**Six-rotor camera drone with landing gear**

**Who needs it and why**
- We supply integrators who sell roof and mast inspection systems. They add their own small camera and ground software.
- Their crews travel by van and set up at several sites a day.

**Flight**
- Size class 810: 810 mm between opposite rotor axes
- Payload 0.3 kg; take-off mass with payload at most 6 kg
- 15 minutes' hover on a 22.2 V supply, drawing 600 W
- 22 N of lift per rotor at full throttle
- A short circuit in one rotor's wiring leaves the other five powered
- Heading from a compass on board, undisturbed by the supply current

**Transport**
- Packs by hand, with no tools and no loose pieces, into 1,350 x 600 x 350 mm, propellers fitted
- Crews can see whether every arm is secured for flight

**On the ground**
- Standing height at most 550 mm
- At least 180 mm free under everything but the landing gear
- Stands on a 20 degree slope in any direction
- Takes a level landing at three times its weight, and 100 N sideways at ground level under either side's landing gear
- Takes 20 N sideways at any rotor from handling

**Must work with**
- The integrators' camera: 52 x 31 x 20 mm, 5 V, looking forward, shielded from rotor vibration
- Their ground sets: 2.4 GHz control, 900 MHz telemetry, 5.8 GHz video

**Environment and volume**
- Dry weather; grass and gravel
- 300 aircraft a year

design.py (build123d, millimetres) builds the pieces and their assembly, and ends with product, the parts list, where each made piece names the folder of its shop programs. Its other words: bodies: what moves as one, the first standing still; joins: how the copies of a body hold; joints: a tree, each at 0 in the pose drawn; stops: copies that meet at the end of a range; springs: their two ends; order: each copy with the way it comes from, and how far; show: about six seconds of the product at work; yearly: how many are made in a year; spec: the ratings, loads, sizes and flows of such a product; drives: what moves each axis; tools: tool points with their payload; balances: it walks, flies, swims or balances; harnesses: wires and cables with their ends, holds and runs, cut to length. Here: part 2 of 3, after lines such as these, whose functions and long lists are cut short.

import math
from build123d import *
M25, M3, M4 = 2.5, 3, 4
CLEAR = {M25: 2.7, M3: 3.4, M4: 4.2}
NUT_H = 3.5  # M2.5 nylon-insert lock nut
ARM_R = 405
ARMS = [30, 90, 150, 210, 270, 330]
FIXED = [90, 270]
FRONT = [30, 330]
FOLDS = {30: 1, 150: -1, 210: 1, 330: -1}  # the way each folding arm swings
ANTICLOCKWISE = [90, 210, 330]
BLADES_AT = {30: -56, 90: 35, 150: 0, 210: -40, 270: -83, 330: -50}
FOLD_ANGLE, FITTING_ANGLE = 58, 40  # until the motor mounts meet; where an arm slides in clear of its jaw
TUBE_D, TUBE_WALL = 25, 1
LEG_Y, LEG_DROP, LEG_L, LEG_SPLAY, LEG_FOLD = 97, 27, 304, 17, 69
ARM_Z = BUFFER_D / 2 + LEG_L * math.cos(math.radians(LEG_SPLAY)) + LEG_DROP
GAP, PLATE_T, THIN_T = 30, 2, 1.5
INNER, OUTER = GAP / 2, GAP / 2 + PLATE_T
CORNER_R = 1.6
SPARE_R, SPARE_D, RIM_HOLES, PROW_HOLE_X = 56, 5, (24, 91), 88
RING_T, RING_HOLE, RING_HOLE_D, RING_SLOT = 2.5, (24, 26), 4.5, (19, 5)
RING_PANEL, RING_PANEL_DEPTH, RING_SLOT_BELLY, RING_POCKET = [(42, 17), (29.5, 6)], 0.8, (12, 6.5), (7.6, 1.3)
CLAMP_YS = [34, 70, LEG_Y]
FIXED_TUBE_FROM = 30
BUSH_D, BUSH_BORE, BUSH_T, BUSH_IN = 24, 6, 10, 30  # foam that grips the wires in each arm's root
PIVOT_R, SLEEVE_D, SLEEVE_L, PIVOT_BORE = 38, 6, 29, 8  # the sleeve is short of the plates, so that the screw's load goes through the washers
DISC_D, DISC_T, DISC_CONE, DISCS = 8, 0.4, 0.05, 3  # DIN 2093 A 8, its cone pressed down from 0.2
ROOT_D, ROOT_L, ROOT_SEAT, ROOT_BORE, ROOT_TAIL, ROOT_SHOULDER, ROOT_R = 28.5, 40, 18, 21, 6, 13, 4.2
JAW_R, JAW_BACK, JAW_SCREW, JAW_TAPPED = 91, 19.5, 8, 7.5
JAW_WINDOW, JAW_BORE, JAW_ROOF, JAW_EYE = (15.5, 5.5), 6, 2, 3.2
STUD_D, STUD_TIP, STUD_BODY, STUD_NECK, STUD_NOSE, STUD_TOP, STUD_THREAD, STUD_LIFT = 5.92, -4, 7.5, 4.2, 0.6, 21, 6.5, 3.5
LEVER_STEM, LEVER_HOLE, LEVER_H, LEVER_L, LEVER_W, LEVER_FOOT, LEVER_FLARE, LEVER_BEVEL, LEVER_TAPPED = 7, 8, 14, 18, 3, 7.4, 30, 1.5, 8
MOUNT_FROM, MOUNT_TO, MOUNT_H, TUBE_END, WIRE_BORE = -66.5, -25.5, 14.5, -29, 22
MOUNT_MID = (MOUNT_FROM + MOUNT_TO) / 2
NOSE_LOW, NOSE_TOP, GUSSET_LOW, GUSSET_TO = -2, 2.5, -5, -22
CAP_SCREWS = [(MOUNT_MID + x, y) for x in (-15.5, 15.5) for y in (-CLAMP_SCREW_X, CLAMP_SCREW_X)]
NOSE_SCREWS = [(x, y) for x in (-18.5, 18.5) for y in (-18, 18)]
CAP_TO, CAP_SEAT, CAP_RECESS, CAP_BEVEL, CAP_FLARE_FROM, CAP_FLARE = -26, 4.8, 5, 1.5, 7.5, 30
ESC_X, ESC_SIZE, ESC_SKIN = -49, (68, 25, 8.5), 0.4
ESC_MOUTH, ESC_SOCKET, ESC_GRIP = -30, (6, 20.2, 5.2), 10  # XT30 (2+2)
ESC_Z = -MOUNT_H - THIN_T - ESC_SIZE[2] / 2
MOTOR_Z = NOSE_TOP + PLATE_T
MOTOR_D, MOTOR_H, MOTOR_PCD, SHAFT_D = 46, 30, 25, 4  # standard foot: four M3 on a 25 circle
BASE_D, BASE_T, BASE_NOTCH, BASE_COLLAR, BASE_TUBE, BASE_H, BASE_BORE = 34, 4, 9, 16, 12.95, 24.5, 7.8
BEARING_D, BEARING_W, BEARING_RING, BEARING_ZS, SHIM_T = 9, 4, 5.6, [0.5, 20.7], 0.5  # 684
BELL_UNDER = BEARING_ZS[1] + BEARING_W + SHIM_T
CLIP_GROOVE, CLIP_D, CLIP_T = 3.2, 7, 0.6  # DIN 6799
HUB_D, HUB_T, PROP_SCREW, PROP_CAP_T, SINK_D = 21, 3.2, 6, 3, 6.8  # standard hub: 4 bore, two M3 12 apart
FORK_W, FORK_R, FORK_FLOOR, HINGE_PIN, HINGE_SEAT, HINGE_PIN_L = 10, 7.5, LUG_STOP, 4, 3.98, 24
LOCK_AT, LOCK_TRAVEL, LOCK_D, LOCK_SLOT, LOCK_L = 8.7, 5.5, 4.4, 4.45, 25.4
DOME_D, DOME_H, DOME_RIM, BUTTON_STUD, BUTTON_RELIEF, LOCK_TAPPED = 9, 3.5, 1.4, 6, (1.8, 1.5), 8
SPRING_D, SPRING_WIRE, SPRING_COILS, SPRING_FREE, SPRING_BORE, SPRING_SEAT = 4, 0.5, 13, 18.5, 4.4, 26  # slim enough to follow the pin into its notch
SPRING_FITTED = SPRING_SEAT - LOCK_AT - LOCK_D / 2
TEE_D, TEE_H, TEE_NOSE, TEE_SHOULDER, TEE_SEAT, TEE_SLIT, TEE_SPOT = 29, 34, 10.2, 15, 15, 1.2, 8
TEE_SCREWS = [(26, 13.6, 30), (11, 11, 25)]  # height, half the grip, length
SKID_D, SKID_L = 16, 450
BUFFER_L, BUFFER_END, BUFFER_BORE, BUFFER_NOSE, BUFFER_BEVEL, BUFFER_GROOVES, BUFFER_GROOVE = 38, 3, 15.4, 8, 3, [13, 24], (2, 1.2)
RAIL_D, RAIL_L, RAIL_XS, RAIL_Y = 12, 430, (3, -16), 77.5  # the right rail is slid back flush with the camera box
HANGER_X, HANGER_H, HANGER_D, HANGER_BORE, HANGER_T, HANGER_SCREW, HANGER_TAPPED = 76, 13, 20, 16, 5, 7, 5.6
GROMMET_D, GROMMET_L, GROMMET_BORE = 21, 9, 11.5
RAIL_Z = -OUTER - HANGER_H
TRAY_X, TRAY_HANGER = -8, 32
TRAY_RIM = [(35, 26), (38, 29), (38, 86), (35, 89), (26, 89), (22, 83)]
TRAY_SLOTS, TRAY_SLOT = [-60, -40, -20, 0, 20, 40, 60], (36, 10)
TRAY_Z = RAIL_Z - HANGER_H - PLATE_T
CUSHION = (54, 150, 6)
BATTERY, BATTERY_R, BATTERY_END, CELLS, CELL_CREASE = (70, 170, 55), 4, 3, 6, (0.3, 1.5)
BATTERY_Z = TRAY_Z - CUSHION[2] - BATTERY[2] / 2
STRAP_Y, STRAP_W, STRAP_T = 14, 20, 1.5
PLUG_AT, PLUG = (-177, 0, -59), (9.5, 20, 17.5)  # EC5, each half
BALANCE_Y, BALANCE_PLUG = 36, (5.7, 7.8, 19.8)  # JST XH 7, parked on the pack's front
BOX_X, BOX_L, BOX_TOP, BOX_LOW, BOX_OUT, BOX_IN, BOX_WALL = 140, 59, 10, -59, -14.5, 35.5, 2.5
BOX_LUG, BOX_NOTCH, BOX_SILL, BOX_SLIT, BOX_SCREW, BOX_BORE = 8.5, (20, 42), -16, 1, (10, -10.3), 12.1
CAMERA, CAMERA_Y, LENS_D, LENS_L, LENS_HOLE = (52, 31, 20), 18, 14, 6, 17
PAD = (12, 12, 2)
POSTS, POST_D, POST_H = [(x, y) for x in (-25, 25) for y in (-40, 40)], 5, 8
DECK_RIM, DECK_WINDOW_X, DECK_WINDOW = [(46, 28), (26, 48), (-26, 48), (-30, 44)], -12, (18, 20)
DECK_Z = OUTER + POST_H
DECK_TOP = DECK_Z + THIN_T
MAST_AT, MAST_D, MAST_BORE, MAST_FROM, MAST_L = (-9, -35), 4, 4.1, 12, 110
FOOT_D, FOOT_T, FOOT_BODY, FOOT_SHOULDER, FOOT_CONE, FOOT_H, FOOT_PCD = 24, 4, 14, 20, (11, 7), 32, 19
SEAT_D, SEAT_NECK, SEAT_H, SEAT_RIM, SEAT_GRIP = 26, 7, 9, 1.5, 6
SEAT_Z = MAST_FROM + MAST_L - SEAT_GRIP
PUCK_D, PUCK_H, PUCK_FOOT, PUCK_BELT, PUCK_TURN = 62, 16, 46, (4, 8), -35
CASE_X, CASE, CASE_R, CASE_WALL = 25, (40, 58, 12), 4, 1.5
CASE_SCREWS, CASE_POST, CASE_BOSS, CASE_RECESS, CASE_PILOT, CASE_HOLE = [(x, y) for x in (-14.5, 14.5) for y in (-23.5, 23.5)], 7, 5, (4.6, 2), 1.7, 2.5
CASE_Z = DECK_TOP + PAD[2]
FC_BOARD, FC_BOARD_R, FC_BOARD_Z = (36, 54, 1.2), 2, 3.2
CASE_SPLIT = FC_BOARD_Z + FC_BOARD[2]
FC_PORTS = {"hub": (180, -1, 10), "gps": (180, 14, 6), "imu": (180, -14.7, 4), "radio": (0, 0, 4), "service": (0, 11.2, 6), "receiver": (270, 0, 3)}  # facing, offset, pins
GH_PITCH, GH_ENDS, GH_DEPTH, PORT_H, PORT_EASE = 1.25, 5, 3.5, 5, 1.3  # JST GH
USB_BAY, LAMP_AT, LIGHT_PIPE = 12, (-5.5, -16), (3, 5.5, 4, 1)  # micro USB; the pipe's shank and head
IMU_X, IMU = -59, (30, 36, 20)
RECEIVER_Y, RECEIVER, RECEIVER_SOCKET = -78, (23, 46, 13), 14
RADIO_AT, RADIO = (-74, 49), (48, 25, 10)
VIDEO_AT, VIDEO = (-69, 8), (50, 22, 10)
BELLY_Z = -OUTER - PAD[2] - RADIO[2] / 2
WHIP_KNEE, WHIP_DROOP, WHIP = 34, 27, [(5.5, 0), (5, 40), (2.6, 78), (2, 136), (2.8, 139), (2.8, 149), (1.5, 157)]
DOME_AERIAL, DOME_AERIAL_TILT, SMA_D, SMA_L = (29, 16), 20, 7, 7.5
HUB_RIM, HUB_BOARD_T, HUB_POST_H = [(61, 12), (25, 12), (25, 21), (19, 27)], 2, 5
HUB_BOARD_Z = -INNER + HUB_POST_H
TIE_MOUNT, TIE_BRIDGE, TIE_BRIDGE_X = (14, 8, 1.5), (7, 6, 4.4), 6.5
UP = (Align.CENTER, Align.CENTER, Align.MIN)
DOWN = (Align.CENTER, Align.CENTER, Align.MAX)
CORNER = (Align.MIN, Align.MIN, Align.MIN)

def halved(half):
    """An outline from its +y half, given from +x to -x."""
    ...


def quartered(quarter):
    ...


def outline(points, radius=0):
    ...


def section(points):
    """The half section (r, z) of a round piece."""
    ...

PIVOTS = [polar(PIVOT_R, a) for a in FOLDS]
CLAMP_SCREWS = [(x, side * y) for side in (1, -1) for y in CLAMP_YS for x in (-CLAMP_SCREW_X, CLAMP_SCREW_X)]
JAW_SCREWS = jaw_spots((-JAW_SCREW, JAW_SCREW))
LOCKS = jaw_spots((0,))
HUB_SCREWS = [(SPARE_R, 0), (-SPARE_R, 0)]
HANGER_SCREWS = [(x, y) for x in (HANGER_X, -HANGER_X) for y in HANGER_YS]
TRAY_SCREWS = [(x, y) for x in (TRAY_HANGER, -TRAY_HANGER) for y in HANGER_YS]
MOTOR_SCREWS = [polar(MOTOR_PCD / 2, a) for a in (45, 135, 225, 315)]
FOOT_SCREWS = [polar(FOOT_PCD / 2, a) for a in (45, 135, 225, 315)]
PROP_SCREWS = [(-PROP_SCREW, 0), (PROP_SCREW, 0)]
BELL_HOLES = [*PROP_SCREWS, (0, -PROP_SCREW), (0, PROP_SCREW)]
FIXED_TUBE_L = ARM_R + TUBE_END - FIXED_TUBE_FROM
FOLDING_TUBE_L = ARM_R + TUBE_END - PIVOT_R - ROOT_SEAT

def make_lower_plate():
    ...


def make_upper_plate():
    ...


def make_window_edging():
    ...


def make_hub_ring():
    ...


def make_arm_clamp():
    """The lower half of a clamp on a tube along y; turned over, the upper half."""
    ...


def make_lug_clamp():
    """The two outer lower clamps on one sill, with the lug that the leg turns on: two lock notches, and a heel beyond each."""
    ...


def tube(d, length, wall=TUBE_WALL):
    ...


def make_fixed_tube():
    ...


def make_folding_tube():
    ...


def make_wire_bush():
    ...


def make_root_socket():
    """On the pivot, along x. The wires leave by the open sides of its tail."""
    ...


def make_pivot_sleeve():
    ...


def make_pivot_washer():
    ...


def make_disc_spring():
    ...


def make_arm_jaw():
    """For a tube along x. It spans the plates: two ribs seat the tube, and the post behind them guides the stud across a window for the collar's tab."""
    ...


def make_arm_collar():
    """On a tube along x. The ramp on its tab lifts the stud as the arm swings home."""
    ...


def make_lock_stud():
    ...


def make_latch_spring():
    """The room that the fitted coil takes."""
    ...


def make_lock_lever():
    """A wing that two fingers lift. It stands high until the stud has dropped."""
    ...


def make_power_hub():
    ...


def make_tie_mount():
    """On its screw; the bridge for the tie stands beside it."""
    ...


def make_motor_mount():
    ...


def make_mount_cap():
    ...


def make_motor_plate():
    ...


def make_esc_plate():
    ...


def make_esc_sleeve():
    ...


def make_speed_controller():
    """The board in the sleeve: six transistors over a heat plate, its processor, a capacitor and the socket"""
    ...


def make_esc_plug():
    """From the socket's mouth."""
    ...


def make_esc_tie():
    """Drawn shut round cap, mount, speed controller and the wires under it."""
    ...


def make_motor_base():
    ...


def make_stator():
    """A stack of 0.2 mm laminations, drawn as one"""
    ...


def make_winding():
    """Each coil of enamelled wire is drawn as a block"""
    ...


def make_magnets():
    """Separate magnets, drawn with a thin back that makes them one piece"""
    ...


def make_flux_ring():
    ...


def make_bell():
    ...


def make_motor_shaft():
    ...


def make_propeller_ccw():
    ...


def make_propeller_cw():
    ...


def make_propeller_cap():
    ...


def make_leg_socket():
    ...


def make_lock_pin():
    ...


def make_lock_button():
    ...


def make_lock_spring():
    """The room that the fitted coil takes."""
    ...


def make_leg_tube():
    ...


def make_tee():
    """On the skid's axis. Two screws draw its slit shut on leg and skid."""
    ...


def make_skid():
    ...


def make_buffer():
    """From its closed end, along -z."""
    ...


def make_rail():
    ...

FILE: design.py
def make_hanger():
    """On the rail's axis, its foot up."""
    with BuildPart() as hanger:
        with BuildSketch(Plane.YZ):
            Circle(HANGER_D / 2)
            Rectangle(HANGER_D, HANGER_H, align=(Align.CENTER, Align.MIN))
            Circle(HANGER_BORE / 2, mode=Mode.SUBTRACT)
        extrude(amount=HANGER_T / 2, both=True)
        with Locations((0, -HANGER_SCREW, HANGER_H), (0, HANGER_SCREW, HANGER_H)):
            Hole(M25 / 2, HANGER_TAPPED)
    return hanger.part


def make_grommet():
    with BuildPart() as grommet:
        half = [(HANGER_T / 2, HANGER_BORE / 2), (HANGER_T / 2, GROMMET_D / 2), (GROMMET_L / 2 - 0.7, GROMMET_D / 2), (GROMMET_L / 2, GROMMET_D / 2 - 0.7), (GROMMET_L / 2, GROMMET_BORE / 2)]
        revolve(outline([*half, *[(-x, r) for x, r in half[::-1]]]), Axis.X)
    return grommet.part


def make_battery_tray():
    with BuildPart() as tray:
        extrude(outline(quartered(TRAY_RIM), CORNER_R), PLATE_T)
        with BuildSketch():
            with Locations(*[(0, y) for y in TRAY_SLOTS]):
                SlotOverall(*TRAY_SLOT)
            with Locations(*TRAY_SCREWS):
                Circle(CLEAR[M25] / 2)
        extrude(amount=PLATE_T, mode=Mode.SUBTRACT)
    return tray.part


def foam(size):
    with BuildPart() as pad:
        with BuildSketch():
            RectangleRounded(size[0], size[1], 1)
        extrude(amount=size[2])
    return pad.part


def make_battery_cushion():
    return foam(CUSHION)


def make_foam_pad():
    return foam(PAD)


def make_battery():
    """Six pouch cells in a sleeve, between two end covers."""
    depth, half = CELL_CREASE
    with BuildPart() as pack:
        with BuildSketch(Plane.XZ):
            RectangleRounded(BATTERY[0], BATTERY[2], BATTERY_R)
            with GridLocations(BATTERY[0], BATTERY[2] / CELLS, 2, CELLS - 1):
                Polygon((depth, 0), (0, half), (-depth, 0), (0, -half), align=None, mode=Mode.SUBTRACT)
        extrude(amount=BATTERY[1] / 2 - BATTERY_END, both=True)
    return pack.part


def make_battery_end():
    with BuildPart() as cover:
        with BuildSketch(Plane.XZ.offset(BATTERY[1] / 2)):
            RectangleRounded(BATTERY[0], BATTERY[2], BATTERY_R)
        extrude(amount=-BATTERY_END)
        fillet(cover.edges().group_by(Axis.Y)[0], 2)
        with BuildSketch(Plane.XZ.offset(BATTERY[1] / 2)):
            RectangleRounded(BATTERY[0] - 16, BATTERY[2] - 14, 14)
        extrude(amount=-0.5, mode=Mode.SUBTRACT)
    return cover.part


def make_strap():
    """Drawn shut, without its buckle and overlap"""
    height = BATTERY[2] + CUSHION[2] + PLATE_T
    with BuildPart() as strap:
        with BuildSketch(Plane.XZ) as band:
            Rectangle(BATTERY[0], height, align=(Align.CENTER, Align.MAX))
            fillet(band.vertices().group_by(Axis.Y)[0], BATTERY_R)
            loop = band.sketch_local
            offset(amount=STRAP_T)
            add(loop, mode=Mode.SUBTRACT)
        extrude(amount=STRAP_W / 2, both=True)
    return strap.part


def make_plug():
    with BuildPart() as plug:
        with BuildSketch():
            with GridLocations(0, PLUG[1] - PLUG[0], 1, 2):
                RectangleRounded(PLUG[0], PLUG[0], 3.5)
            Rectangle(PLUG[0] - 2, PLUG[0])
        extrude(amount=PLUG[2])
    return plug.part


def make_balance_plug():
    with BuildPart() as plug:
        Box(*BALANCE_PLUG)
        with Locations(Plane.XZ.offset(BALANCE_PLUG[1] / 2)), GridLocations(0, 2.5, 1, CELLS + 1):
            Box(1, 1, BALANCE_PLUG[1], mode=Mode.SUBTRACT)
    return plug.part


def make_camera_box():
    """A solid side that hangs on the rail by two lugs, the rear one slit and pinched, with a shelf and a front wall."""
    with BuildPart() as box:
        with Locations((0, BOX_OUT, BOX_LOW)):
            Box(BOX_L, BOX_IN - BOX_OUT, BOX_WALL, align=CORNER)
        with Locations((BOX_L - BOX_WALL, BOX_OUT, BOX_LOW)):
            Box(BOX_WALL, BOX_IN - BOX_OUT, BOX_SILL - BOX_LOW, align=CORNER)
        extrude(Plane.YZ * outline([(BOX_OUT, BOX_LOW), (0, BOX_LOW), (0, BOX_SILL), (BOX_LUG, BOX_SILL + BOX_LUG), (BOX_LUG, BOX_TOP - 3),
                                    (BOX_LUG - 3, BOX_TOP), (BOX_OUT + 1.5, BOX_TOP), (BOX_OUT, BOX_TOP - 1.5)]), BOX_L)
        with Locations((BOX_NOTCH[0], BOX_OUT, BOX_SILL)):
            Box(BOX_NOTCH[1] - BOX_NOTCH[0], BOX_IN, BOX_IN, align=CORNER, mode=Mode.SUBTRACT)
        with Locations(Plane.YZ):
            Cylinder(BOX_BORE / 2, BOX_L, align=UP, mode=Mode.SUBTRACT)
        with Locations((0, BOX_OUT, -BOX_SLIT / 2)):
            Box(BOX_NOTCH[0], -BOX_OUT, BOX_SLIT, align=CORNER, mode=Mode.SUBTRACT)
        with Locations((*BOX_SCREW, 0)):
            Cylinder(CLEAR[M3] / 2, BOX_TOP, align=UP, mode=Mode.SUBTRACT)
            Cylinder(1.15, 11, align=DOWN, mode=Mode.SUBTRACT)
        with Locations((BOX_L, CAMERA_Y, BOX_LOW + BOX_WALL + PAD[2] + CAMERA[2] / 2)):
            Cylinder(LENS_HOLE / 2, 2 * BOX_WALL, rotation=(0, 90, 0), mode=Mode.SUBTRACT)
    return box.part


def make_camera():
    with BuildPart() as camera:
        Box(*CAMERA)
        fillet(camera.edges(), 2)
        with Locations(Plane.YZ.offset(CAMERA[0] / 2)):
            Cylinder(LENS_D / 2, LENS_L, align=UP)
        with Locations(Plane.YZ.offset(CAMERA[0] / 2 + LENS_L)):
            Cone(3, LENS_D / 2 - 1, 1.5, align=DOWN, mode=Mode.SUBTRACT)
    return camera.part


# ---------------------------------------------------------------- Deck, mast and avionics
FOOT_OUTSIDE = [(FOOT_CONE[1] / 2, FOOT_H), (FOOT_CONE[0] / 2, FOOT_SHOULDER), (FOOT_BODY / 2 - 1, FOOT_SHOULDER), (FOOT_BODY / 2, FOOT_SHOULDER - 1),
                (FOOT_BODY / 2, FOOT_T), (FOOT_D / 2, FOOT_T), (FOOT_D / 2, 0)]
SEAT_OUTSIDE = [(SEAT_NECK / 2, 0), (SEAT_NECK / 2 + 1.5, SEAT_H / 2), (SEAT_D / 2, SEAT_H - SEAT_RIM), (SEAT_D / 2, SEAT_H)]


def make_deck():
    with BuildPart() as deck:
        extrude(outline(halved(DECK_RIM), CORNER_R), THIN_T)
        with BuildSketch():
            with Locations((DECK_WINDOW_X, 0)):
                RectangleRounded(*DECK_WINDOW, 4)
            with Locations(*POSTS, *[(MAST_AT[0] + x, MAST_AT[1] + y) for x, y in FOOT_SCREWS]):
                Circle(CLEAR[M25] / 2)
        extrude(amount=THIN_T, mode=Mode.SUBTRACT)
    return deck.part


def make_mast_foot():
    with BuildPart() as foot:
        revolve(section([(0, MAST_FROM), (MAST_BORE / 2, MAST_FROM), (MAST_BORE / 2, FOOT_H), *FOOT_OUTSIDE, (0, 0)]))
        with Locations(*FOOT_SCREWS):
            Hole(M25 / 2)
    return foot.part


def make_mast():
    with BuildPart() as mast:
        Cylinder(MAST_D / 2, MAST_L, align=UP)
    return mast.part


def make_puck_seat():
    with BuildPart() as seat:
        revolve(section([(0, SEAT_GRIP), (MAST_BORE / 2, SEAT_GRIP), (MAST_BORE / 2, 0), *SEAT_OUTSIDE, (0, SEAT_H)]))
    return seat.part


def make_puck_base():
    with BuildPart() as base:
        revolve(section([(0, 0), (PUCK_FOOT / 2, 0), (PUCK_D / 2, PUCK_BELT[0]), (PUCK_D / 2, PUCK_BELT[1]), (0, PUCK_BELT[1])]))
        fillet(base.edges().filter_by(GeomType.CIRCLE).sort_by(Axis.Z)[:2], 3)
    return base.part


def make_puck_dome():
    with BuildPart() as cover:
        with BuildSketch(Plane.XZ):
            Ellipse(PUCK_D / 2, PUCK_H - PUCK_BELT[1])
            Rectangle(PUCK_D, PUCK_H, align=(Align.MIN, Align.MIN), mode=Mode.INTERSECT)
        revolve()
    return cover.part


def port(name):
    """The middle of a socket's mouth at the controller board's edge, x pointing out."""
    facing, aside, _ = FC_PORTS[name]
    return Rot(0, 0, facing) * Pos(FC_BOARD[facing % 180 > 0] / 2, aside)


def make_controller_case():
    with BuildPart() as case:
        with BuildSketch():
            RectangleRounded(CASE[0], CASE[1], CASE_R)
        extrude(amount=CASE_SPLIT)
        offset(amount=-CASE_WALL, openings=case.faces().sort_by(Axis.Z)[-1])
        with Locations(*CASE_SCREWS):
            Cylinder(CASE_POST / 2, FC_BOARD_Z, align=UP)
            Cylinder(CASE_RECESS[0] / 2, CASE_RECESS[1], align=UP, mode=Mode.SUBTRACT)
            Hole(CASE_HOLE / 2)
        with Locations((0, CASE[1] / 2, CASE_WALL)):
            Box(USB_BAY, 3 * CASE_WALL, CASE_SPLIT, align=UP, mode=Mode.SUBTRACT)
    return case.part


def make_controller_lid():
    """Its bays are open upward, so that a thumb reaches the plugs' latches."""
    height = CASE[2] - CASE_SPLIT
    with BuildPart() as lid:
        with BuildSketch():
            RectangleRounded(CASE[0], CASE[1], CASE_R)
        extrude(amount=height)
        offset(amount=-CASE_WALL, openings=lid.faces().sort_by(Axis.Z)[0])
        fillet(lid.edges().group_by(Axis.Z)[-1], CASE_WALL)
        with Locations(*CASE_SCREWS):
            Cylinder(CASE_BOSS / 2 + 0.1, height - CASE_WALL, align=UP)
            Cylinder(CASE_PILOT / 2, height - CASE_WALL, align=UP, mode=Mode.SUBTRACT)
        for name, (_, _, pins) in FC_PORTS.items():
            with Locations(port(name)):
                Box(4 * CASE_WALL, GH_PITCH * (pins - 2) + GH_ENDS + 2 * PORT_EASE, height, align=UP, mode=Mode.SUBTRACT)
        with Locations((0, FC_BOARD[1] / 2)):
            Box(USB_BAY, 3 * CASE_WALL, height, align=UP, mode=Mode.SUBTRACT)
        with Locations(LAMP_AT):
            Hole(LIGHT_PIPE[0] / 2 + 0.1)
    return lid.part


def make_light_pipe():
    d, length, head, high = LIGHT_PIPE
    with BuildPart() as pipe:
        Cylinder(head / 2, high, align=UP)
        fillet(pipe.edges().group_by(Axis.Z)[-1], 0.8 * high)
        Cylinder(d / 2, length, align=DOWN)
    return pipe.part


def make_controller_board():
    with BuildPart() as board:
        with BuildSketch():
            RectangleRounded(FC_BOARD[0], FC_BOARD[1], FC_BOARD_R)
        extrude(amount=FC_BOARD[2])
        with Locations(*CASE_SCREWS):
            Hole(CASE_HOLE / 2)
    return board.part


def make_module(size, pins, aside=0):
    """A bought unit in a two-part case, its socket toward +x."""
    with BuildPart() as unit:
        Box(*size)
        fillet(unit.edges(), 1.5)
        with BuildSketch(Plane.XY.offset(-size[2] / 2 + 1.6)):
            Rectangle(size[0], size[1])
            RectangleRounded(size[0] - 0.6, size[1] - 0.6, 1.2, mode=Mode.SUBTRACT)
        extrude(amount=0.4, mode=Mode.SUBTRACT)
        with Locations((size[0] / 2, aside, 0)):
            Box(2 * GH_DEPTH, GH_PITCH * (pins - 2) + GH_ENDS, PORT_H, mode=Mode.SUBTRACT)
    return unit.part


def make_whip():
    """From the radio's face along -x, and down from its knee."""
    with BuildPart() as whip:
        with Locations(Plane.YZ):
            Cylinder(SMA_D / 2, SMA_L, align=DOWN)
        with Locations(Plane.YZ.offset(-SMA_L)):
            Cylinder(5, WHIP_KNEE - SMA_L, align=DOWN)
        knee = Pos(-WHIP_KNEE, 0, 0) * Rot(0, -90 - WHIP_DROOP, 0)
        with Locations(knee):
            Sphere(6)
        revolve(knee * section([(0, 0), *WHIP, (0, WHIP[-1][1])]), Axis.Z.located(knee))
    return whip.part


def make_dome_aerial():
    d, height = DOME_AERIAL
    elbow = Pos(-SMA_L, 0, 0) * Rot(0, DOME_AERIAL_TILT, 0)
    with BuildPart() as aerial:
        with Locations(elbow * Pos(0, 0, -8)):
            Cylinder(d / 2, height, align=DOWN)
        fillet(aerial.edges().filter_by(GeomType.CIRCLE), 4)
        with Locations(elbow):
            Cylinder(2.5, 9, align=DOWN)
            Sphere(4)
        with Locations(Plane.YZ):
            Cylinder(SMA_D / 2, SMA_L, align=DOWN)
    return aerial.part


# ---------------------------------------------------------------- Standard parts
def make_screw(kind, d, length):
    """ISO 4762 "cap", ISO 7380 "button", ISO 10642 "sunk" or "tapping"."""
    across, high, key = {("cap", M25): (4.5, 2.5, 2), ("cap", M3): (5.5, 3, 2.5), ("button", M25): (4.7, 1.4, 1.5), ("button", M4): (7.6, 2.2, 2.5),
                         ("sunk", M3): (6.72, 0, 2), ("tapping", 2.2): (4.2, 1.8, 1.5), ("tapping", 2.9): (5.5, 2.4, 2)}[kind, d]
    r, rim = d / 2, across / 2
    head = {"cap": [(r, 0), (rim, 0), (rim, 0.9 * high), (0.9 * rim, high)], "sunk": [(r, r - rim), (rim, 0)],
            "button": [(r, 0), (rim, 0), (rim, 0.15 * high), (0.8 * rim, 0.65 * high), (0.45 * rim, high)],
            "tapping": [(r, 0), (rim, 0), (rim, 0.55 * high), (0.65 * rim, high)]}[kind]
    with BuildPart() as screw:
        revolve(section([(0, -length), (r - 0.3, -length), (r, 0.3 - length), *head, (0, high)]))
        with BuildSketch(Plane.XY.offset(high)):
            RegularPolygon(key / 2, 6, major_radius=False)
        extrude(amount=-0.6 * key, mode=Mode.SUBTRACT)
    return screw.part


def make_nut(d, flats, body, high=0, flange=0):
    """high: over the nylon ring of a lock nut."""
    with BuildPart() as nut:
        with BuildSketch():
            RegularPolygon(flats / 2, 6, major_radius=False)
        extrude(amount=body)
        if high:
            with Locations((0, 0, body)):
                Cone(0.47 * flats, 0.4 * flats, high - body, align=UP)
        if flange:
            Cylinder(flange / 2, 1, align=UP)
        Hole(d / 2)
    return nut.part


def make_ring(bore, d, height):
    return tube(d, height, (d - bore) / 2)


def make_pin(d, length):
    with BuildPart() as pin:
        Cylinder(d / 2, length, align=UP)
        chamfer(pin.edges().filter_by(GeomType.CIRCLE), 0.3)
    return pin.part


def make_circlip():
    with BuildPart() as clip:
        with BuildSketch():
            Circle(CLIP_D / 2)
            Circle(CLIP_GROOVE / 2, mode=Mode.SUBTRACT)
            Rectangle(CLIP_D, 0.8 * CLIP_GROOVE, align=(Align.MIN, Align.CENTER), mode=Mode.SUBTRACT)
        extrude(amount=CLIP_T)
    return clip.part


# ---------------------------------------------------------------- Places
CENTRE = Pos(0, 0, ARM_Z)
OVER, ALONG_X = Rot(180, 0, 0), Rot(0, 90, 0)
ARM = {a: CENTRE * Rot(0, 0, a) for a in ARMS}
TIP = {a: ARM[a] * Pos(ARM_R, 0, 0) for a in ARMS}
BUSH = {a: ARM[a] * Pos((FIXED_TUBE_FROM if a in FIXED else PIVOT_R + ROOT_SEAT) + BUSH_IN, 0, 0) for a in ARMS}
MOTOR = {a: TIP[a] * Pos(0, 0, MOTOR_Z) for a in ARMS}
ROTOR = {a: MOTOR[a] * Rot(0, 0, BLADES_AT[a] - a) for a in ARMS}
JAWS = [ARM[a] * Pos(JAW_R, 0, 0) * Rot(0, 0, 90 - 90 * way) for a, way in FOLDS.items()]
SIDES = [CENTRE, CENTRE * Rot(0, 0, 180)]
LEGS = [side * Pos(0, LEG_Y, -LEG_DROP) * Rot(LEG_SPLAY, 0, 0) for side in SIDES]
TEES = [leg * Pos(0, 0, -LEG_L) for leg in LEGS]
HANGERS = [*[CENTRE * Pos(x, y, RAIL_Z) for x in (HANGER_X, -HANGER_X) for y in (RAIL_Y, -RAIL_Y)],
           *[CENTRE * Pos(TRAY_X + x, y, RAIL_Z) * OVER for x in (TRAY_HANGER, -TRAY_HANGER) for y in (RAIL_Y, -RAIL_Y)]]
TRAY = CENTRE * Pos(TRAY_X, 0, TRAY_Z)
PACK = CENTRE * Pos(TRAY_X, 0, BATTERY_Z)
BOX = CENTRE * Pos(BOX_X, -RAIL_Y, RAIL_Z)
SHELF = BOX * Pos(CAMERA[0] / 2 + 2, CAMERA_Y, BOX_LOW + BOX_WALL)
MAST = CENTRE * Pos(*MAST_AT, DECK_TOP)
CONTROLLER = CENTRE * Pos(CASE_X, 0, CASE_Z)
PLUGS = CENTRE * Pos(*PLUG_AT)
BALANCE = PACK * Pos((BATTERY[0] + BALANCE_PLUG[0]) / 2, BALANCE_Y, 0)
RELIEF = CENTRE * Pos(-PROW_HOLE_X, 0, INNER)
PUCK_CABLE = MAST * Rot(0, 0, PUCK_TURN)
CAMERA_PLACE = SHELF * Pos(0, 0, PAD[2] + CAMERA[2] / 2)
IMU_PLACE = CENTRE * Pos(IMU_X, 0, OUTER + PAD[2] + IMU[2] / 2) * Rot(0, 0, 180)
RECEIVER_PLACE = CENTRE * Pos(0, RECEIVER_Y, OUTER + PAD[2] + RECEIVER[2] / 2)
RADIO_PLACE, VIDEO_PLACE = CENTRE * Pos(*RADIO_AT, BELLY_Z), CENTRE * Pos(*VIDEO_AT, BELLY_Z)
PADS = [*[("Deck-1", "Controller case-1", CENTRE * Pos(CASE_X + x, y, DECK_TOP)) for x in (-12, 12) for y in (-14, 14)],
        *[("Upper plate-1", "Inertial unit-1", CENTRE * Pos(IMU_X + 2, y, OUTER)) for y in (-10, 10)],
        *[("Upper plate-1", "Receiver-1", CENTRE * Pos(0, RECEIVER_Y + y, OUTER)) for y in (-9, 15)],
        *[("Lower plate-1", "Telemetry radio-1", CENTRE * Pos(RADIO_AT[0] + x, RADIO_AT[1], -OUTER) * OVER) for x in (-8, 15)],
        *[("Lower plate-1", "Video transmitter-1", CENTRE * Pos(VIDEO_AT[0] + x, VIDEO_AT[1] + 2, -OUTER) * OVER) for x in (-18, 17)],
        *[("Camera box-1", "Camera-1", SHELF * Pos(x, 0, 0)) for x in (-15, 15)]]

if __name__ == "__main__":
    clamp, lug, root, sleeve, jaw, lever = make_arm_clamp(), make_lug_clamp(), make_root_socket(), make_pivot_sleeve(), make_arm_jaw(), make_lock_lever()
    fixed_tube, folding_tube, leg_tube, skid, rail = make_fixed_tube(), make_folding_tube(), make_leg_tube(), make_skid(), make_rail()
    mount, cap, motor_plate, esc_plate, bush = make_motor_mount(), make_mount_cap(), make_motor_plate(), make_esc_plate(), make_wire_bush()
    esc, esc_sleeve, esc_plug, esc_tie = make_speed_controller(), make_esc_sleeve(), make_esc_plug(), make_esc_tie()
    base, stator, winding, magnets = make_motor_base(), make_stator(), make_winding(), make_magnets()
    flux_ring, bell, shaft, circlip = make_flux_ring(), make_bell(), make_motor_shaft(), make_circlip()
    propeller_ccw, propeller_cw, propeller_cap = make_propeller_ccw(), make_propeller_cw(), make_propeller_cap()
    socket, lock_pin, button, spring, tee, buffer = make_leg_socket(), make_lock_pin(), make_lock_button(), make_lock_spring(), make_tee(), make_buffer()
    hanger, grommet, pad, plug, battery_end, edging = make_hanger(), make_grommet(), make_foam_pad(), make_plug(), make_battery_end(), make_window_edging()
    collar, stud, latch_spring, disc_spring = make_arm_collar(), make_lock_stud(), make_latch_spring(), make_disc_spring()
    outer_ring, inner_ring = make_ring(BEARING_RING + 0.4, BEARING_D, BEARING_W), make_ring(SHAFT_D, BEARING_RING, BEARING_W)
    shim, washer = make_ring(SHAFT_D + 0.05, BEARING_RING, SHIM_T), make_pivot_washer()

    deck_post, hub_post, hinge_pin = make_ring(M25, POST_D, POST_H), make_ring(CLEAR[M25], POST_D, HUB_POST_H), make_pin(HINGE_PIN, HINGE_PIN_L)
    cap_screw = {length: make_screw("cap", M25, length) for length in (6, 12, 25, 30, 40)}
    button_screw = {length: make_screw("button", M25, length) for length in (5, 6, 8, 14)}
    motor_screw, propeller_screw, pivot_screw = make_screw("cap", M3, 6), make_screw("sunk", M3, 10), make_screw("button", M4, 45)
    case_screw, plain_nut, nut, pivot_nut = make_screw("tapping", 2.2, 8), make_nut(M25, 5, 2), make_nut(M25, 5, 2.4, NUT_H), make_nut(M4, 7, 4, 6, 10)

    assembly = Compound(children=[
        CENTRE * Pos(0, 0, -OUTER) * make_lower_plate(),  # Lower plate-1
        CENTRE * Pos(0, 0, INNER) * make_upper_plate(),  # Upper plate-1
        CENTRE * Pos(0, 0, OUTER) * make_hub_ring(),  # Hub ring-1
        *[CENTRE * Pos(0, 0, z) * edging for z in (-OUTER, INNER)],  # Window edging
        *[side * Pos(0, CLAMP_YS[0], 0) * clamp for side in SIDES],  # Arm clamp
        *[side * Pos(0, y, 0) * OVER * clamp for side in SIDES for y in CLAMP_YS],  # Arm clamp
        *[side * Pos(0, LEG_Y, 0) * lug for side in SIDES],  # Lug clamp
        *[CENTRE * Pos(x, y, -OUTER) * OVER * cap_screw[40] for x, y in CLAMP_SCREWS],  # Clamp screw
        *[CENTRE * Pos(x, y, OUTER + (RING_T - RING_POCKET[1]) * (abs(y) == CLAMP_YS[0])) * Rot(0, 0, 90) * nut for x, y in CLAMP_SCREWS],  # Clamp nut
        *[ARM[a] * Pos(FIXED_TUBE_FROM, 0, 0) * ALONG_X * fixed_tube for a in FIXED],  # Fixed tube
        *[ARM[a] * Pos(PIVOT_R + ROOT_SEAT, 0, 0) * ALONG_X * folding_tube for a in FOLDS],  # Folding tube
        *[BUSH[a] * ALONG_X * bush for a in ARMS],  # Wire bush
        *[ARM[a] * Pos(PIVOT_R, 0, 0) * root for a in FOLDS],  # Root socket
        *[CENTRE * Pos(x, y, -INNER) * sleeve for x, y in PIVOTS],  # Pivot sleeve
        *[CENTRE * Pos(x, y, 0) * Rot(turn, 0, 0) * Pos(0, 0, -INNER) * washer for x, y in PIVOTS for turn in (0, 180)],  # Pivot washer
        *[CENTRE * Pos(x, y, OUTER + RING_T + k * DISC_T) * disc_spring for x, y in PIVOTS for k in range(DISCS)],  # Disc spring
        *[CENTRE * Pos(x, y, OUTER + RING_T + DISCS * DISC_T + DISC_CONE) * pivot_screw for x, y in PIVOTS],  # Pivot screw
        *[CENTRE * Pos(x, y, -OUTER) * OVER * pivot_nut for x, y in PIVOTS],  # Pivot nut
        *[place * jaw for place in JAWS],  # Arm jaw
        *[CENTRE * Pos(x, y, 0) * Rot(turn, 0, 0) * Pos(0, 0, OUTER) * button_screw[8] for turn in (180, 0) for x, y in JAW_SCREWS],  # Jaw screw
        *[place * collar for place in JAWS],  # Arm collar
        *[CENTRE * Pos(x, y, 0) * stud for x, y in LOCKS],  # Lock stud
        *[CENTRE * Pos(x, y, STUD_TIP + STUD_BODY) * latch_spring for x, y in LOCKS],  # Latch spring
        *[place * Pos(0, -JAW_BACK, INNER) * Rot(0, 0, 90) * lever for place in JAWS],  # Lock lever
        CENTRE * Pos(0, 0, HUB_BOARD_Z) * make_power_hub(),  # Power hub-1
        *[CENTRE * Pos(x, y, -INNER) * hub_post for x, y in HUB_SCREWS],  # Hub spacer
        *[CENTRE * Pos(x, y, -OUTER) * OVER * button_screw[14] for x, y in HUB_SCREWS],  # Hub screw
        *[CENTRE * Pos(x, y, HUB_BOARD_Z + HUB_BOARD_T) * nut for x, y in HUB_SCREWS],  # Hub nut
        RELIEF * make_tie_mount(),  # Tie mount-1
        RELIEF * Pos(0, 0, -TIE_MOUNT[2]) * OVER * button_screw[8],  # Tie mount screw-1
        RELIEF * Pos(0, 0, PLATE_T) * nut,  # Tie mount nut-1
        *[TIP[a] * mount for a in FRONT],  # Front mount
        *[TIP[a] * cap for a in FRONT],  # Front cap
        *[TIP[a] * mount for a in ARMS if a not in FRONT],  # Motor mount
        *[TIP[a] * cap for a in ARMS if a not in FRONT],  # Mount cap
        *[TIP[a] * Pos(x, y, CAP_SEAT) * cap_screw[12] for a in ARMS for x, y in CAP_SCREWS],  # Cap screw
        *[TIP[a] * Pos(0, 0, NOSE_TOP) * motor_plate for a in ARMS],  # Motor plate
        *[MOTOR[a] * Pos(x, y, 0) * cap_screw[6] for a in ARMS for x, y in NOSE_SCREWS],  # Nose screw
        *[TIP[a] * Pos(0, 0, -MOUNT_H - THIN_T) * esc_plate for a in ARMS],  # ESC plate
        *[TIP[a] * Pos(x, y, -MOUNT_H - THIN_T) * OVER * button_screw[6] for a in ARMS for x, y in CAP_SCREWS],  # ESC plate screw
        *[TIP[a] * Pos(ESC_X, 0, ESC_Z) * esc for a in ARMS],  # Speed controller
        *[TIP[a] * Pos(ESC_X, 0, ESC_Z) * esc_sleeve for a in ARMS],  # ESC sleeve
        *[TIP[a] * Pos(ESC_X + ESC_MOUTH, 0, ESC_Z) * esc_plug for a in ARMS],  # ESC plug
        *[TIP[a] * Pos(MOUNT_MID, 0, 0) * esc_tie for a in ARMS],  # ESC tie
        *[MOTOR[a] * base for a in ARMS],  # Motor base
        *[MOTOR[a] * Pos(x, y, -PLATE_T) * OVER * motor_screw for a in ARMS for x, y in MOTOR_SCREWS],  # Motor screw
        *[MOTOR[a] * stator for a in ARMS],  # Stator
        *[MOTOR[a] * winding for a in ARMS],  # Winding
        *[MOTOR[a] * Pos(0, 0, z) * outer_ring for a in ARMS for z in BEARING_ZS],  # Bearing outer ring
        *[MOTOR[a] * Pos(0, 0, z) * inner_ring for a in ARMS for z in BEARING_ZS],  # Bearing inner ring
        *[MOTOR[a] * Pos(0, 0, z) * shim for a in ARMS for z in (0, BELL_UNDER - SHIM_T)],  # Shim
        *[MOTOR[a] * Pos(0, 0, -CLIP_T - 0.05) * circlip for a in ARMS],  # Circlip
        *[ROTOR[a] * shaft for a in ARMS],  # Motor shaft
        *[ROTOR[a] * bell for a in ARMS],  # Bell
        *[ROTOR[a] * flux_ring for a in ARMS],  # Flux ring
        *[ROTOR[a] * magnets for a in ARMS],  # Magnets
        *[ROTOR[a] * Pos(0, 0, MOTOR_H) * propeller_ccw for a in ANTICLOCKWISE],  # Propeller CCW
        *[ROTOR[a] * Pos(0, 0, MOTOR_H) * propeller_cw for a in ARMS if a not in ANTICLOCKWISE],  # Propeller CW
        *[ROTOR[a] * Pos(0, 0, MOTOR_H + HUB_T) * propeller_cap for a in ARMS],  # Propeller cap
        *[ROTOR[a] * Pos(x, y, MOTOR_H + HUB_T + PROP_CAP_T - 0.04) * propeller_screw for a in ARMS for x, y in PROP_SCREWS],  # Propeller screw
        *[leg * socket for leg in LEGS],  # Leg socket
        *[leg * Pos(-HINGE_PIN_L / 2, 0, 0) * ALONG_X * hinge_pin for leg in LEGS],  # Hinge pin
        *[leg * Pos(LOCK_L / 2, 0, -LOCK_AT) * ALONG_X * lock_pin for leg in LEGS],  # Lock pin
        *[leg * Pos(-LOCK_L / 2, 0, -LOCK_AT) * Rot(0, -90, 0) * button for leg in LEGS],  # Lock button
        *[leg * Pos(0, 0, -SPRING_SEAT) * spring for leg in LEGS],  # Lock spring
        *[place * Pos(0, 0, TEE_SEAT) * leg_tube for place in TEES],  # Leg tube
        *[place * tee for place in TEES],  # Tee
        *[place * Pos(0, y, z) * Rot(-90, 0, 0) * cap_screw[length] for place in TEES for z, y, length in TEE_SCREWS[:1]],  # Leg screw
        *[place * Pos(0, y, z) * Rot(-90, 0, 0) * cap_screw[length] for place in TEES for z, y, length in TEE_SCREWS[1:]],  # Skid screw
        *[place * Pos(0, -y, z) * Rot(90, 0, 0) * plain_nut for place in TEES for z, y, _ in TEE_SCREWS],  # Tee nut
        *[place * Pos(-SKID_L / 2, 0, 0) * ALONG_X * skid for place in TEES],  # Skid
        *[place * Rot(0, turn, 0) * Pos(0, 0, SKID_L / 2 + BUFFER_END) * buffer for place in TEES for turn in (90, -90)],  # Buffer
        *[place * hanger for place in HANGERS],  # Hanger
        *[place * grommet for place in HANGERS],  # Grommet
        *[CENTRE * Pos(x, y, -INNER) * button_screw[6] for x, y in HANGER_SCREWS],  # Hanger screw
        *[TRAY * Pos(x, y, 0) * OVER * button_screw[6] for x, y in TRAY_SCREWS],  # Hanger screw
        *[CENTRE * Pos(x - RAIL_L / 2, y, RAIL_Z) * ALONG_X * rail for x, y in zip(RAIL_XS, (RAIL_Y, -RAIL_Y))],  # Rail
        TRAY * make_battery_tray(),  # Battery tray-1
        TRAY * OVER * make_battery_cushion(),  # Battery cushion-1
        PACK * make_battery(),  # Battery-1
        *[PACK * Rot(0, 0, turn) * battery_end for turn in (0, 180)],  # Battery end
        TRAY * Pos(0, STRAP_Y, PLATE_T) * make_strap(),  # Strap-1
        PLUGS * plug,  # Main plug-1
        PLUGS * OVER * plug,  # Battery plug-1
        BALANCE * make_balance_plug(),  # Balance plug-1
        BOX * make_camera_box(),  # Camera box-1
        BOX * Pos(*BOX_SCREW, BOX_TOP) * make_screw("tapping", 2.9, 19),  # Box screw-1
        CAMERA_PLACE * make_camera(),  # Camera-1
        *[CENTRE * Pos(x, y, OUTER) * deck_post for x, y in POSTS],  # Deck post
        *[CENTRE * Pos(x, y, INNER) * OVER * button_screw[5] for x, y in POSTS],  # Deck screw
        *[CENTRE * Pos(x, y, DECK_TOP) * button_screw[5] for x, y in POSTS],  # Deck screw
        *[MAST * Pos(x, y, -THIN_T) * OVER * button_screw[5] for x, y in FOOT_SCREWS],  # Deck screw
        CENTRE * Pos(0, 0, DECK_Z) * make_deck(),  # Deck-1
        MAST * make_mast_foot(),  # Mast foot-1
        MAST * Pos(0, 0, MAST_FROM) * make_mast(),  # Mast-1
        MAST * Pos(0, 0, SEAT_Z) * make_puck_seat(),  # Puck seat-1
        MAST * Pos(0, 0, SEAT_Z + SEAT_H) * make_puck_base(),  # Puck base-1
        MAST * Pos(0, 0, SEAT_Z + SEAT_H + PUCK_BELT[1]) * make_puck_dome(),  # Puck dome-1
        CONTROLLER * make_controller_case(),  # Controller case-1
        CONTROLLER * Pos(0, 0, FC_BOARD_Z) * make_controller_board(),  # Controller board-1
        CONTROLLER * Pos(0, 0, CASE_SPLIT) * make_controller_lid(),  # Controller lid-1
        CONTROLLER * Pos(*LAMP_AT, CASE[2]) * make_light_pipe(),  # Light pipe-1
        *[CONTROLLER * Pos(x, y, CASE_RECESS[1]) * OVER * case_screw for x, y in CASE_SCREWS],  # Case screw
        *[place * pad for _, _, place in PADS],  # Foam pad
        IMU_PLACE * make_module(IMU, 4),  # Inertial unit-1
        RECEIVER_PLACE * make_module(RECEIVER, 3, RECEIVER_SOCKET),  # Receiver-1
        RADIO_PLACE * make_module(RADIO, 4),  # Telemetry radio-1
        RADIO_PLACE * Pos(-RADIO[0] / 2, 0, 0) * make_whip(),  # Whip aerial-1
        VIDEO_PLACE * make_module(VIDEO, 3),  # Video transmitter-1
        VIDEO_PLACE * Pos(-VIDEO[0] / 2, 0, 0) * make_dome_aerial(),  # Dome aerial-1
    ])


# ---------------------------------------------------------------- Pieces
ALLOY, HARD_ALLOY, STAINLESS, HARD_STAINLESS = "aluminium 6061-T6", "aluminium 7075-T6", "stainless steel 303", "stainless steel 420"
CHARCOAL, BLACK, ORANGE, PLASTIC = "#252527 plastic", "#161618 anodised", "#e8641b anodised", "#18181a plastic"
OUTRUNNER = "brushless outrunner motor 4114, 360 KV, 22.2 V, 25 A, shaft 4, balanced to G2.5"
CARBON = "carbon fibre and epoxy"
ESC = "brushless speed controller 40 A opto, 2 to 6 cells, in shrink sleeve"
PACK_NAME = "lithium polymer flight battery 6S 22.2 V 9 Ah 25C"
PUCK = "satellite receiver and compass puck 62 mm, 5 V 0.3 W"


def made(name, material, finish, folder=None, **more):
    return {name: {"folder": folder or name.lower().replace(" ", "_"), "material": material, "finish": finish, **more}}


def unit(name, bought, material, finish, grams, **more):
    return {name: {"bought": bought, "material": material, "finish": finish, "grams": grams, **more}}


def standard(name, size, finish="blackened steel"):
    return {name: {"bought": size, "finish": finish}}


def thread(male, d, start, end, spots=((0, 0),)):
    return [{"male": male, "d": d, "pitch": {M25: 0.45, M3: 0.5, M4: 0.7}[d], "from": [x, y, start], "to": [x, y, end]} for x, y in spots]


def lock_nut(name):
    return unit(name, f"nylon-insert lock nut M2.5, 5 across flats, {NUT_H} high", "steel", "zinc steel", 0.3, threads=thread(False, M25, 0, NUT_H))


def carbon_tube(name, d, length, grams):
    return unit(name, f"roll-wrapped 3K carbon tube {d} x {d - 2 * TUBE_WALL}, sold cut to length, {length} long", CARBON, "#252527 plastic", grams)


PIECES = {
    **made("Lower plate", CARBON, CHARCOAL), **made("Upper plate", CARBON, CHARCOAL), **made("Hub ring", ALLOY, ORANGE),
    **made("Arm clamp", ALLOY, BLACK), **made("Lug clamp", HARD_ALLOY, BLACK),
    **made("Wire bush", "foam", "black foam"), **made("Arm collar", HARD_ALLOY, BLACK), **made("Latch spring", "stainless steel 304", "stainless steel"),
    **made("Lock stud", STAINLESS, "stainless steel", threads=thread(True, M3, STUD_TOP, STUD_TOP - STUD_THREAD)),
    **made("Root socket", HARD_ALLOY, BLACK), **made("Pivot sleeve", STAINLESS, "stainless steel"),
    **made("Arm jaw", ALLOY, BLACK), **made("Lock lever", ALLOY, BLACK, threads=thread(False, M3, 0, LEVER_TAPPED - 1)), **made("Power hub", "FR4", "#14171a plastic"),
    **made("Front mount", ALLOY, ORANGE, "motor_mount"), **made("Front cap", ALLOY, ORANGE, "mount_cap"),
    **made("Motor mount", ALLOY, BLACK), **made("Mount cap", ALLOY, BLACK),
    **made("Motor plate", CARBON, CHARCOAL), **made("ESC plate", CARBON, CHARCOAL),
    **made("Propeller cap", ALLOY, BLACK),
    **made("Leg socket", HARD_ALLOY, BLACK), **made("Lock spring", "stainless steel 304", "stainless steel"),
    **made("Lock pin", HARD_STAINLESS, "stainless steel", threads=thread(False, M25, -LOCK_L, LOCK_TAPPED - 1 - LOCK_L)),
    **made("Lock button", STAINLESS, "stainless steel", threads=thread(True, M25, -BUTTON_RELIEF[1], -BUTTON_STUD)),
    **made("Leg tube", CARBON, CHARCOAL), **made("Tee", ALLOY, BLACK), **made("Buffer", "rubber EPDM", "black rubber"),
    **made("Hanger", ALLOY, BLACK), **made("Battery tray", CARBON, CHARCOAL),
    **made("Battery cushion", "foam", "black foam"), **made("Foam pad", "foam", "black foam"), **made("Camera box", "PETG", "#cfae78 plastic"),
    **made("Deck", CARBON, CHARCOAL), **made("Mast foot", ALLOY, "aluminium"), **made("Mast", CARBON, CHARCOAL), **made("Puck seat", ALLOY, "aluminium"),
    **made("Controller case", "PA12", PLASTIC), **made("Controller lid", "PA12", PLASTIC), **made("Controller board", "FR4", "green plastic"),
    **carbon_tube("Fixed tube", TUBE_D, FIXED_TUBE_L, 40), **carbon_tube("Folding tube", TUBE_D, FOLDING_TUBE_L, 37),
    **carbon_tube("Skid", SKID_D, SKID_L, 33), **carbon_tube("Rail", RAIL_D, RAIL_L, 23),
    **unit("Propeller CCW", "carbon propeller 15 x 5.5, anticlockwise, balanced", CARBON, "#33322f plastic", 24),
    **unit("Propeller CW", "carbon propeller 15 x 5.5, clockwise, balanced", CARBON, "#33322f plastic", 24),
    **standard("Clamp screw", "ISO4762 M2.5x40"), **standard("Cap screw", "ISO4762 M2.5x12"), **standard("Nose screw", "ISO4762 M2.5x6"),
    **standard("Leg screw", "ISO4762 M2.5x30"), **standard("Skid screw", "ISO4762 M2.5x25"), **standard("Motor screw", "ISO4762 M3x6"),
    **standard("Pivot screw", "ISO7380 M4x45", "zinc steel"), **standard("Jaw screw", "ISO7380 M2.5x8"), **standard("Hub screw", "ISO7380 M2.5x14"),
    **standard("ESC plate screw", "ISO7380 M2.5x6"), **standard("Hanger screw", "ISO7380 M2.5x6"), **standard("Deck screw", "ISO7380 M2.5x5"),
    **standard("Propeller screw", "ISO10642 M3x10"), **standard("Case screw", "TAPPING 2.2x8"), **standard("Box screw", "TAPPING 2.9x19"),
    **lock_nut("Clamp nut"), **lock_nut("Hub nut"), **lock_nut("Tie mount nut"), **standard("Tee nut", "ISO4032 M2.5", "zinc steel"),
    **standard("Tie mount screw", "ISO7380 M2.5x8"),
    **unit("Hinge pin", "hardened dowel pin ISO 8734, 4 m6 x 24", "bearing steel 100Cr6", "steel", 2.4),
    **unit("Pivot nut", "flanged nylon-insert lock nut M4, anodised aluminium", "aluminium", "#1593c8 anodised", 0.6, threads=thread(False, M4, 0, 6)),
    **unit("Pivot washer", "nylon shoulder washer 6.1 x 8, flange 12 x 1.6", "pa66", "white plastic", 0.2),
    **unit("Disc spring", "disc spring DIN 2093 A, 8 x 4.2 x 0.4, 210 N, stainless", "stainless spring steel 301", "stainless steel", 0.11, flexible=True),
    **unit("Window edging", "rubber grommet edging for a 2 mm panel, 70 long", "rubber EPDM", "black rubber", 0.4),
    **unit("Light pipe", "panel light pipe 3 x 5.5", "PC", "clear", 0.06),
    **unit("Deck post", "aluminium round spacer M2.5 x 8, threaded, outside 5", "aluminium", "aluminium", 0.3, threads=thread(False, M25, 0, POST_H)),
    **unit("Hub spacer", "nylon spacer sleeve 2.7 x 5 x 5", "pa66", PLASTIC, 0.1),
    **unit("Grommet", "rubber grommet for a 16 mm hole, 16 x 11.5, 5 mm panel", "rubber EPDM", "black rubber", 1.6),
    **unit("Motor base", OUTRUNNER, "aluminium", BLACK, 12, threads=thread(False, M3, 0, BASE_T, MOTOR_SCREWS)),
    **unit("Bell", OUTRUNNER, "aluminium", BLACK, 10, threads=thread(False, M3, MOTOR_H, BELL_UNDER, BELL_HOLES)),
    **unit("Stator", OUTRUNNER, "silicon steel", "#4d5a50 paint", 50), **unit("Winding", OUTRUNNER, "copper", "copper", 30),
    **unit("Magnets", OUTRUNNER, "neodymium", "nickel", 14), **unit("Flux ring", OUTRUNNER, "steel", "blackened steel", 22),
    **unit("Motor shaft", OUTRUNNER, "stainless steel", "stainless steel", 3.6), **unit("Circlip", OUTRUNNER, "spring steel", "blackened steel", 0.1),
    **unit("Bearing outer ring", OUTRUNNER, "steel", "steel", 0.8), **unit("Bearing inner ring", OUTRUNNER, "steel", "steel", 0.3),
    **unit("Shim", OUTRUNNER, "brass", "brass", 0.05),
    **unit("Speed controller", ESC, "FR4", "green plastic", 28), **unit("ESC sleeve", ESC, "PVC", "#d3263a plastic", 2),
    **unit("ESC plug", "XT30 (2+2) plug, 15 A, with two signal contacts", "PA6", PLASTIC, 2),
    **unit("ESC tie", "cable tie 3.6 x 200, nylon, 180 N", "pa66", PLASTIC, 0.9, flexible=True),
    **unit("Tie mount", "screw-on cable tie mount 14 x 8, for M2.5", "pa66", PLASTIC, 0.5),
    **unit("Battery", PACK_NAME, "lithium polymer", "#c4c8b4 plastic", 1240), **unit("Battery end", PACK_NAME, "PVC", "#1d262b plastic", 10),
    **unit("Balance plug", "JST XH 7 plug, on the battery's balance lead", "pa66", "white plastic", 0.8),
    **unit("Strap", "hook-and-loop battery strap 20 x 350", "fabric", "black fabric", 6),
    **unit("Main plug", "EC5 plug, device side, 120 A", "PA6", "#2c35a8 plastic", 6), **unit("Battery plug", "EC5 plug, battery side, 120 A", "PA6", "#2c35a8 plastic", 6),
    **unit("Camera", "video camera 52 x 31 x 20, 5 V 1.5 W", "ABS", PLASTIC, 45),
    **unit("Puck base", PUCK, "ASA", "#3a3b38 plastic", 28), **unit("Puck dome", PUCK, "ASA", "white plastic", 7),
    **unit("Inertial unit", "inertial measurement unit in an aluminium case, 5 V 0.5 W", "aluminium", "aluminium", 45),
    **unit("Receiver", "radio control receiver 2.4 GHz, serial output, 5 V 0.5 W", "ABS", PLASTIC, 14),
    **unit("Telemetry radio", "telemetry radio 900 MHz, 5 V 0.6 W", "ABS", PLASTIC, 16),
    **unit("Whip aerial", "telemetry radio 900 MHz, 5 V 0.6 W", "ABS", "#2e2e30 plastic", 18),
    **unit("Video transmitter", "video transmitter 5.8 GHz with capped aerial, 5 V 1.5 W", "ABS", PLASTIC, 18),
    **unit("Dome aerial", "video transmitter 5.8 GHz with capped aerial, 5 V 1.5 W", "ABS", "#eee9dc plastic", 9),
}


# ---------------------------------------------------------------- Bodies, joints and joins
def copies(name, count, lot=1):
    """The lot-th run of count copies."""
    return [f"{name}-{(lot - 1) * count + k + 1}" for k in range(count)]


def each(number, *names):
    return [f"{name}-{number}" for name in names]


def either(a, some, name, other):
    return f"{name}-{some.index(a) + 1}" if a in some else f"{other}-{[b for b in ARMS if b not in some].index(a) + 1}"


def at(place, x=0, y=0, z=0):
    return [round(v, 3) for v in (place * Pos(x, y, z)).position]


def way(place, x=0, y=0, z=0):
    return [round(v, 6) for v in (place * Pos(x, y, z)).position - place.position]


ABOVE, BELOW = [0, 0, 1], [0, 0, -1]
NUMBER = {a: k for k, a in enumerate(ARMS, 1)}
TUBE_OF = {a: either(a, FIXED, "Fixed tube", "Folding tube") for a in ARMS}
MOUNT_OF = {a: either(a, FRONT, "Front mount", "Motor mount") for a in ARMS}
CAP_OF = {a: either(a, FRONT, "Front cap", "Mount cap") for a in ARMS}
PROPELLER_OF = {a: either(a, ANTICLOCKWISE, "Propeller CCW", "Propeller CW") for a in ARMS}
PARKED = {a: (a - BLADES_AT[a] + 90) % 180 - 90 for a in ARMS}  # the turn that lays the blades along their arm
MOTOR_OF = {a: [*each(n, "Motor base", "Stator", "Winding", "Bell", "Flux ring", "Magnets", "Motor shaft", "Circlip"),
                *[copy for name in ("Bearing outer ring", "Bearing inner ring", "Shim") for copy in copies(name, 2, n)]] for a, n in NUMBER.items()}

bodies, joints, stops, joins, drives, springs = {"frame": ["Lower plate-1"]}, [], [], [], [], []
for k, (a, swing) in enumerate(FOLDS.items(), 1):
    n, beside, latch = NUMBER[a], a + 60 * swing, CENTRE * Pos(*LOCKS[k - 1])
    bodies[f"arm {n}"] = [*each(k, "Root socket", "Folding tube", "Arm collar"), *copies("Pivot washer", 2, k), MOUNT_OF[a], CAP_OF[a], *copies("Bearing outer ring", 2, n),
                          *each(n, "Wire bush", "Motor plate", "ESC plate", "Speed controller", "ESC sleeve", "ESC plug", "ESC tie", "Motor base", "Stator", "Winding"),
                          *[copy for name in ("Cap screw", "Nose screw", "ESC plate screw", "Motor screw") for copy in copies(name, 4, n)]]
    bodies[f"lever {n}"] = each(k, "Lock lever", "Lock stud")
    joints += [{"name": f"arm lock {n}", "type": "slide", "on": "frame", "moves": f"lever {n}", "at": at(latch), "axis": ABOVE, "range": [0, STUD_LIFT]},
               {"name": f"arm fold {n}", "type": "hinge", "on": "frame", "moves": f"arm {n}", "at": at(ARM[a], PIVOT_R), "axis": [0, 0, swing],
                "range": [0, FOLD_ANGLE], "holds_by": each(k, "Lock stud", "Arm collar"),
                "after": {f"arm lock {n}": STUD_LIFT, f"rotor {n}": PARKED[a], f"rotor {NUMBER[beside]}": PARKED[beside]}}]
    stops += [{"joint": f"arm fold {n}", "at": 0, "between": [TUBE_OF[a], f"Arm jaw-{k}"]},
              {"joint": f"arm fold {n}", "at": FOLD_ANGLE, "between": [MOUNT_OF[a], MOUNT_OF[beside]]},
              {"joint": f"arm lock {n}", "at": 0, "between": each(k, "Lock lever", "Arm jaw")},
              {"joint": f"arm lock {n}", "at": STUD_LIFT, "between": each(k, "Lock stud", "Arm jaw")}]
    springs.append({"copy": f"Latch spring-{k}", "from": ["frame", at(latch, z=INNER - JAW_ROOF)], "to": [f"lever {n}", at(latch, z=STUD_TIP + STUD_BODY)]})
    # The lever is screwed onto its stud with threadlocker
    joins += [[TUBE_OF[a], f"Root socket-{k}", "glue"], [TUBE_OF[a], f"Arm collar-{k}", "glue"], [*each(k, "Lock stud", "Lock lever"), "glue"],
              *[[copy, f"Root socket-{k}", "press"] for copy in copies("Pivot washer", 2, k)]]
for a, n in NUMBER.items():
    bodies[f"rotor {n}"] = [*each(n, "Motor shaft", "Bell", "Flux ring", "Magnets", "Circlip", "Propeller cap"), PROPELLER_OF[a],
                            *copies("Bearing inner ring", 2, n), *copies("Shim", 2, n), *copies("Propeller screw", 2, n)]
    joints.append({"name": f"rotor {n}", "type": "hinge", "on": f"arm {n}" if a in FOLDS else "frame", "moves": f"rotor {n}", "at": at(MOTOR[a], z=BASE_H / 2), "axis": ABOVE})
    # 0.0265 N m per ampere: 13 A without end, 17 A at full throttle, which the flight controller limits by VSENSE; 8,000 rpm unloaded
    drives.append({"joint": f"rotor {n}", "by": each(n, "Stator", "Magnets"), "rated": 0.35, "peak": 0.45, "speed": 48000, "brake": False})
    joins += [[f"Wire bush-{n}", TUBE_OF[a], "press"],
              [MOUNT_OF[a], TUBE_OF[a], "clamp"], [CAP_OF[a], TUBE_OF[a], "clamp"], [*each(n, "ESC tie", "ESC sleeve"), "tie"], [f"ESC tie-{n}", CAP_OF[a], "tie"]]
for k, (side, leg) in enumerate(zip(("left", "right"), LEGS), 1):
    bodies[f"{side} leg"] = [*each(k, "Leg socket", "Hinge pin", "Lock spring", "Leg tube", "Tee", "Leg screw", "Skid screw", "Skid"), *copies("Tee nut", 2, k), *copies("Buffer", 2, k)]
    bodies[f"{side} lock pin"] = each(k, "Lock pin", "Lock button")
    joints += [{"name": f"{side} leg fold", "type": "hinge", "on": "frame", "moves": f"{side} leg", "at": at(leg), "axis": way(leg, x=1), "range": [0, LEG_FOLD],
                "after": {f"{side} leg lock": LOCK_TRAVEL}, "holds_by": each(k, "Lock pin", "Lug clamp"), "lifted": True},
               {"name": f"{side} leg lock", "type": "slide", "on": f"{side} leg", "moves": f"{side} lock pin", "at": at(leg, z=-LOCK_AT), "axis": way(leg, z=-1), "range": [0, LOCK_TRAVEL]}]
    stops += [*[{"joint": f"{side} leg fold", "at": end, "between": each(k, "Leg socket", "Lug clamp")} for end in (0, LEG_FOLD)],
              *[{"joint": f"{side} leg lock", "at": end, "between": each(k, "Lock pin", name)} for end, name in ((0, "Lug clamp"), (LOCK_TRAVEL, "Leg socket"))]]
    springs.append({"copy": f"Lock spring-{k}", "from": [f"{side} leg", at(leg, z=-SPRING_SEAT)], "to": [f"{side} lock pin", at(leg, z=SPRING_FITTED - SPRING_SEAT)]})
    joins += [[*each(k, "Leg tube", "Leg socket"), "glue"], [*each(k, "Hinge pin", "Leg socket"), "press"], [*each(k, "Tee", "Skid"), "clamp"],
              [*each(k, "Tee", "Leg tube"), "clamp"], *[[copy, f"Skid-{k}", "press"] for copy in copies("Buffer", 2, k)],
              *[[copy, f"Fixed tube-{k}", "clamp"] for copy in (*each(k, "Lug clamp", "Arm clamp"), *copies("Arm clamp", 8)[3 * k - 1:3 * k + 2])],
              *[[f"Grommet-{k + step}", f"Rail-{k}", "press"] for step in (0, 2, 4, 6)]]
# Mast and light pipe are bonded with epoxy; each other "glue" here is adhesive or hook-and-loop tape, and "tie" a strap
joins += [["Battery cushion-1", "Battery tray-1", "glue"], ["Strap-1", "Battery-1", "tie"], ["Strap-1", "Battery tray-1", "tie"], ["Camera box-1", "Rail-2", "clamp"],
          ["Mast-1", "Mast foot-1", "glue"], ["Mast-1", "Puck seat-1", "glue"], ["Puck base-1", "Puck seat-1", "glue"],
          ["Light pipe-1", "Controller lid-1", "glue"], ["Balance plug-1", "Battery-1", "glue"], *[[copy, "Battery-1", "glue"] for copy in copies("Battery end", 2)],
          *[[f"Foam pad-{k}", copy, "glue"] for k, (under, over, _) in enumerate(PADS, 1) for copy in (under, over)]]


# ---------------------------------------------------------------- Order of assembly
def put(names, comes=None, travel=50, **more):
    return {"put": [names] if isinstance(names, str) else names, **({"from": comes, "travel": travel} if comes else {}), **more}


def group(name, comes, travel, *steps, **more):
    return [{"group": name, "steps": list(steps)}, put("@" + name, comes, travel, **more)]


def pads_of(copy):
    return [f"Foam pad-{k}" for k, (_, over, _) in enumerate(PADS, 1) if over == copy]


def bush_in(a):
    """With a draw cord through it, for the wires."""
    return put(f"Wire bush-{NUMBER[a]}", way(ARM[a], x=-1), BUSH_IN + 2 * BUSH_T)
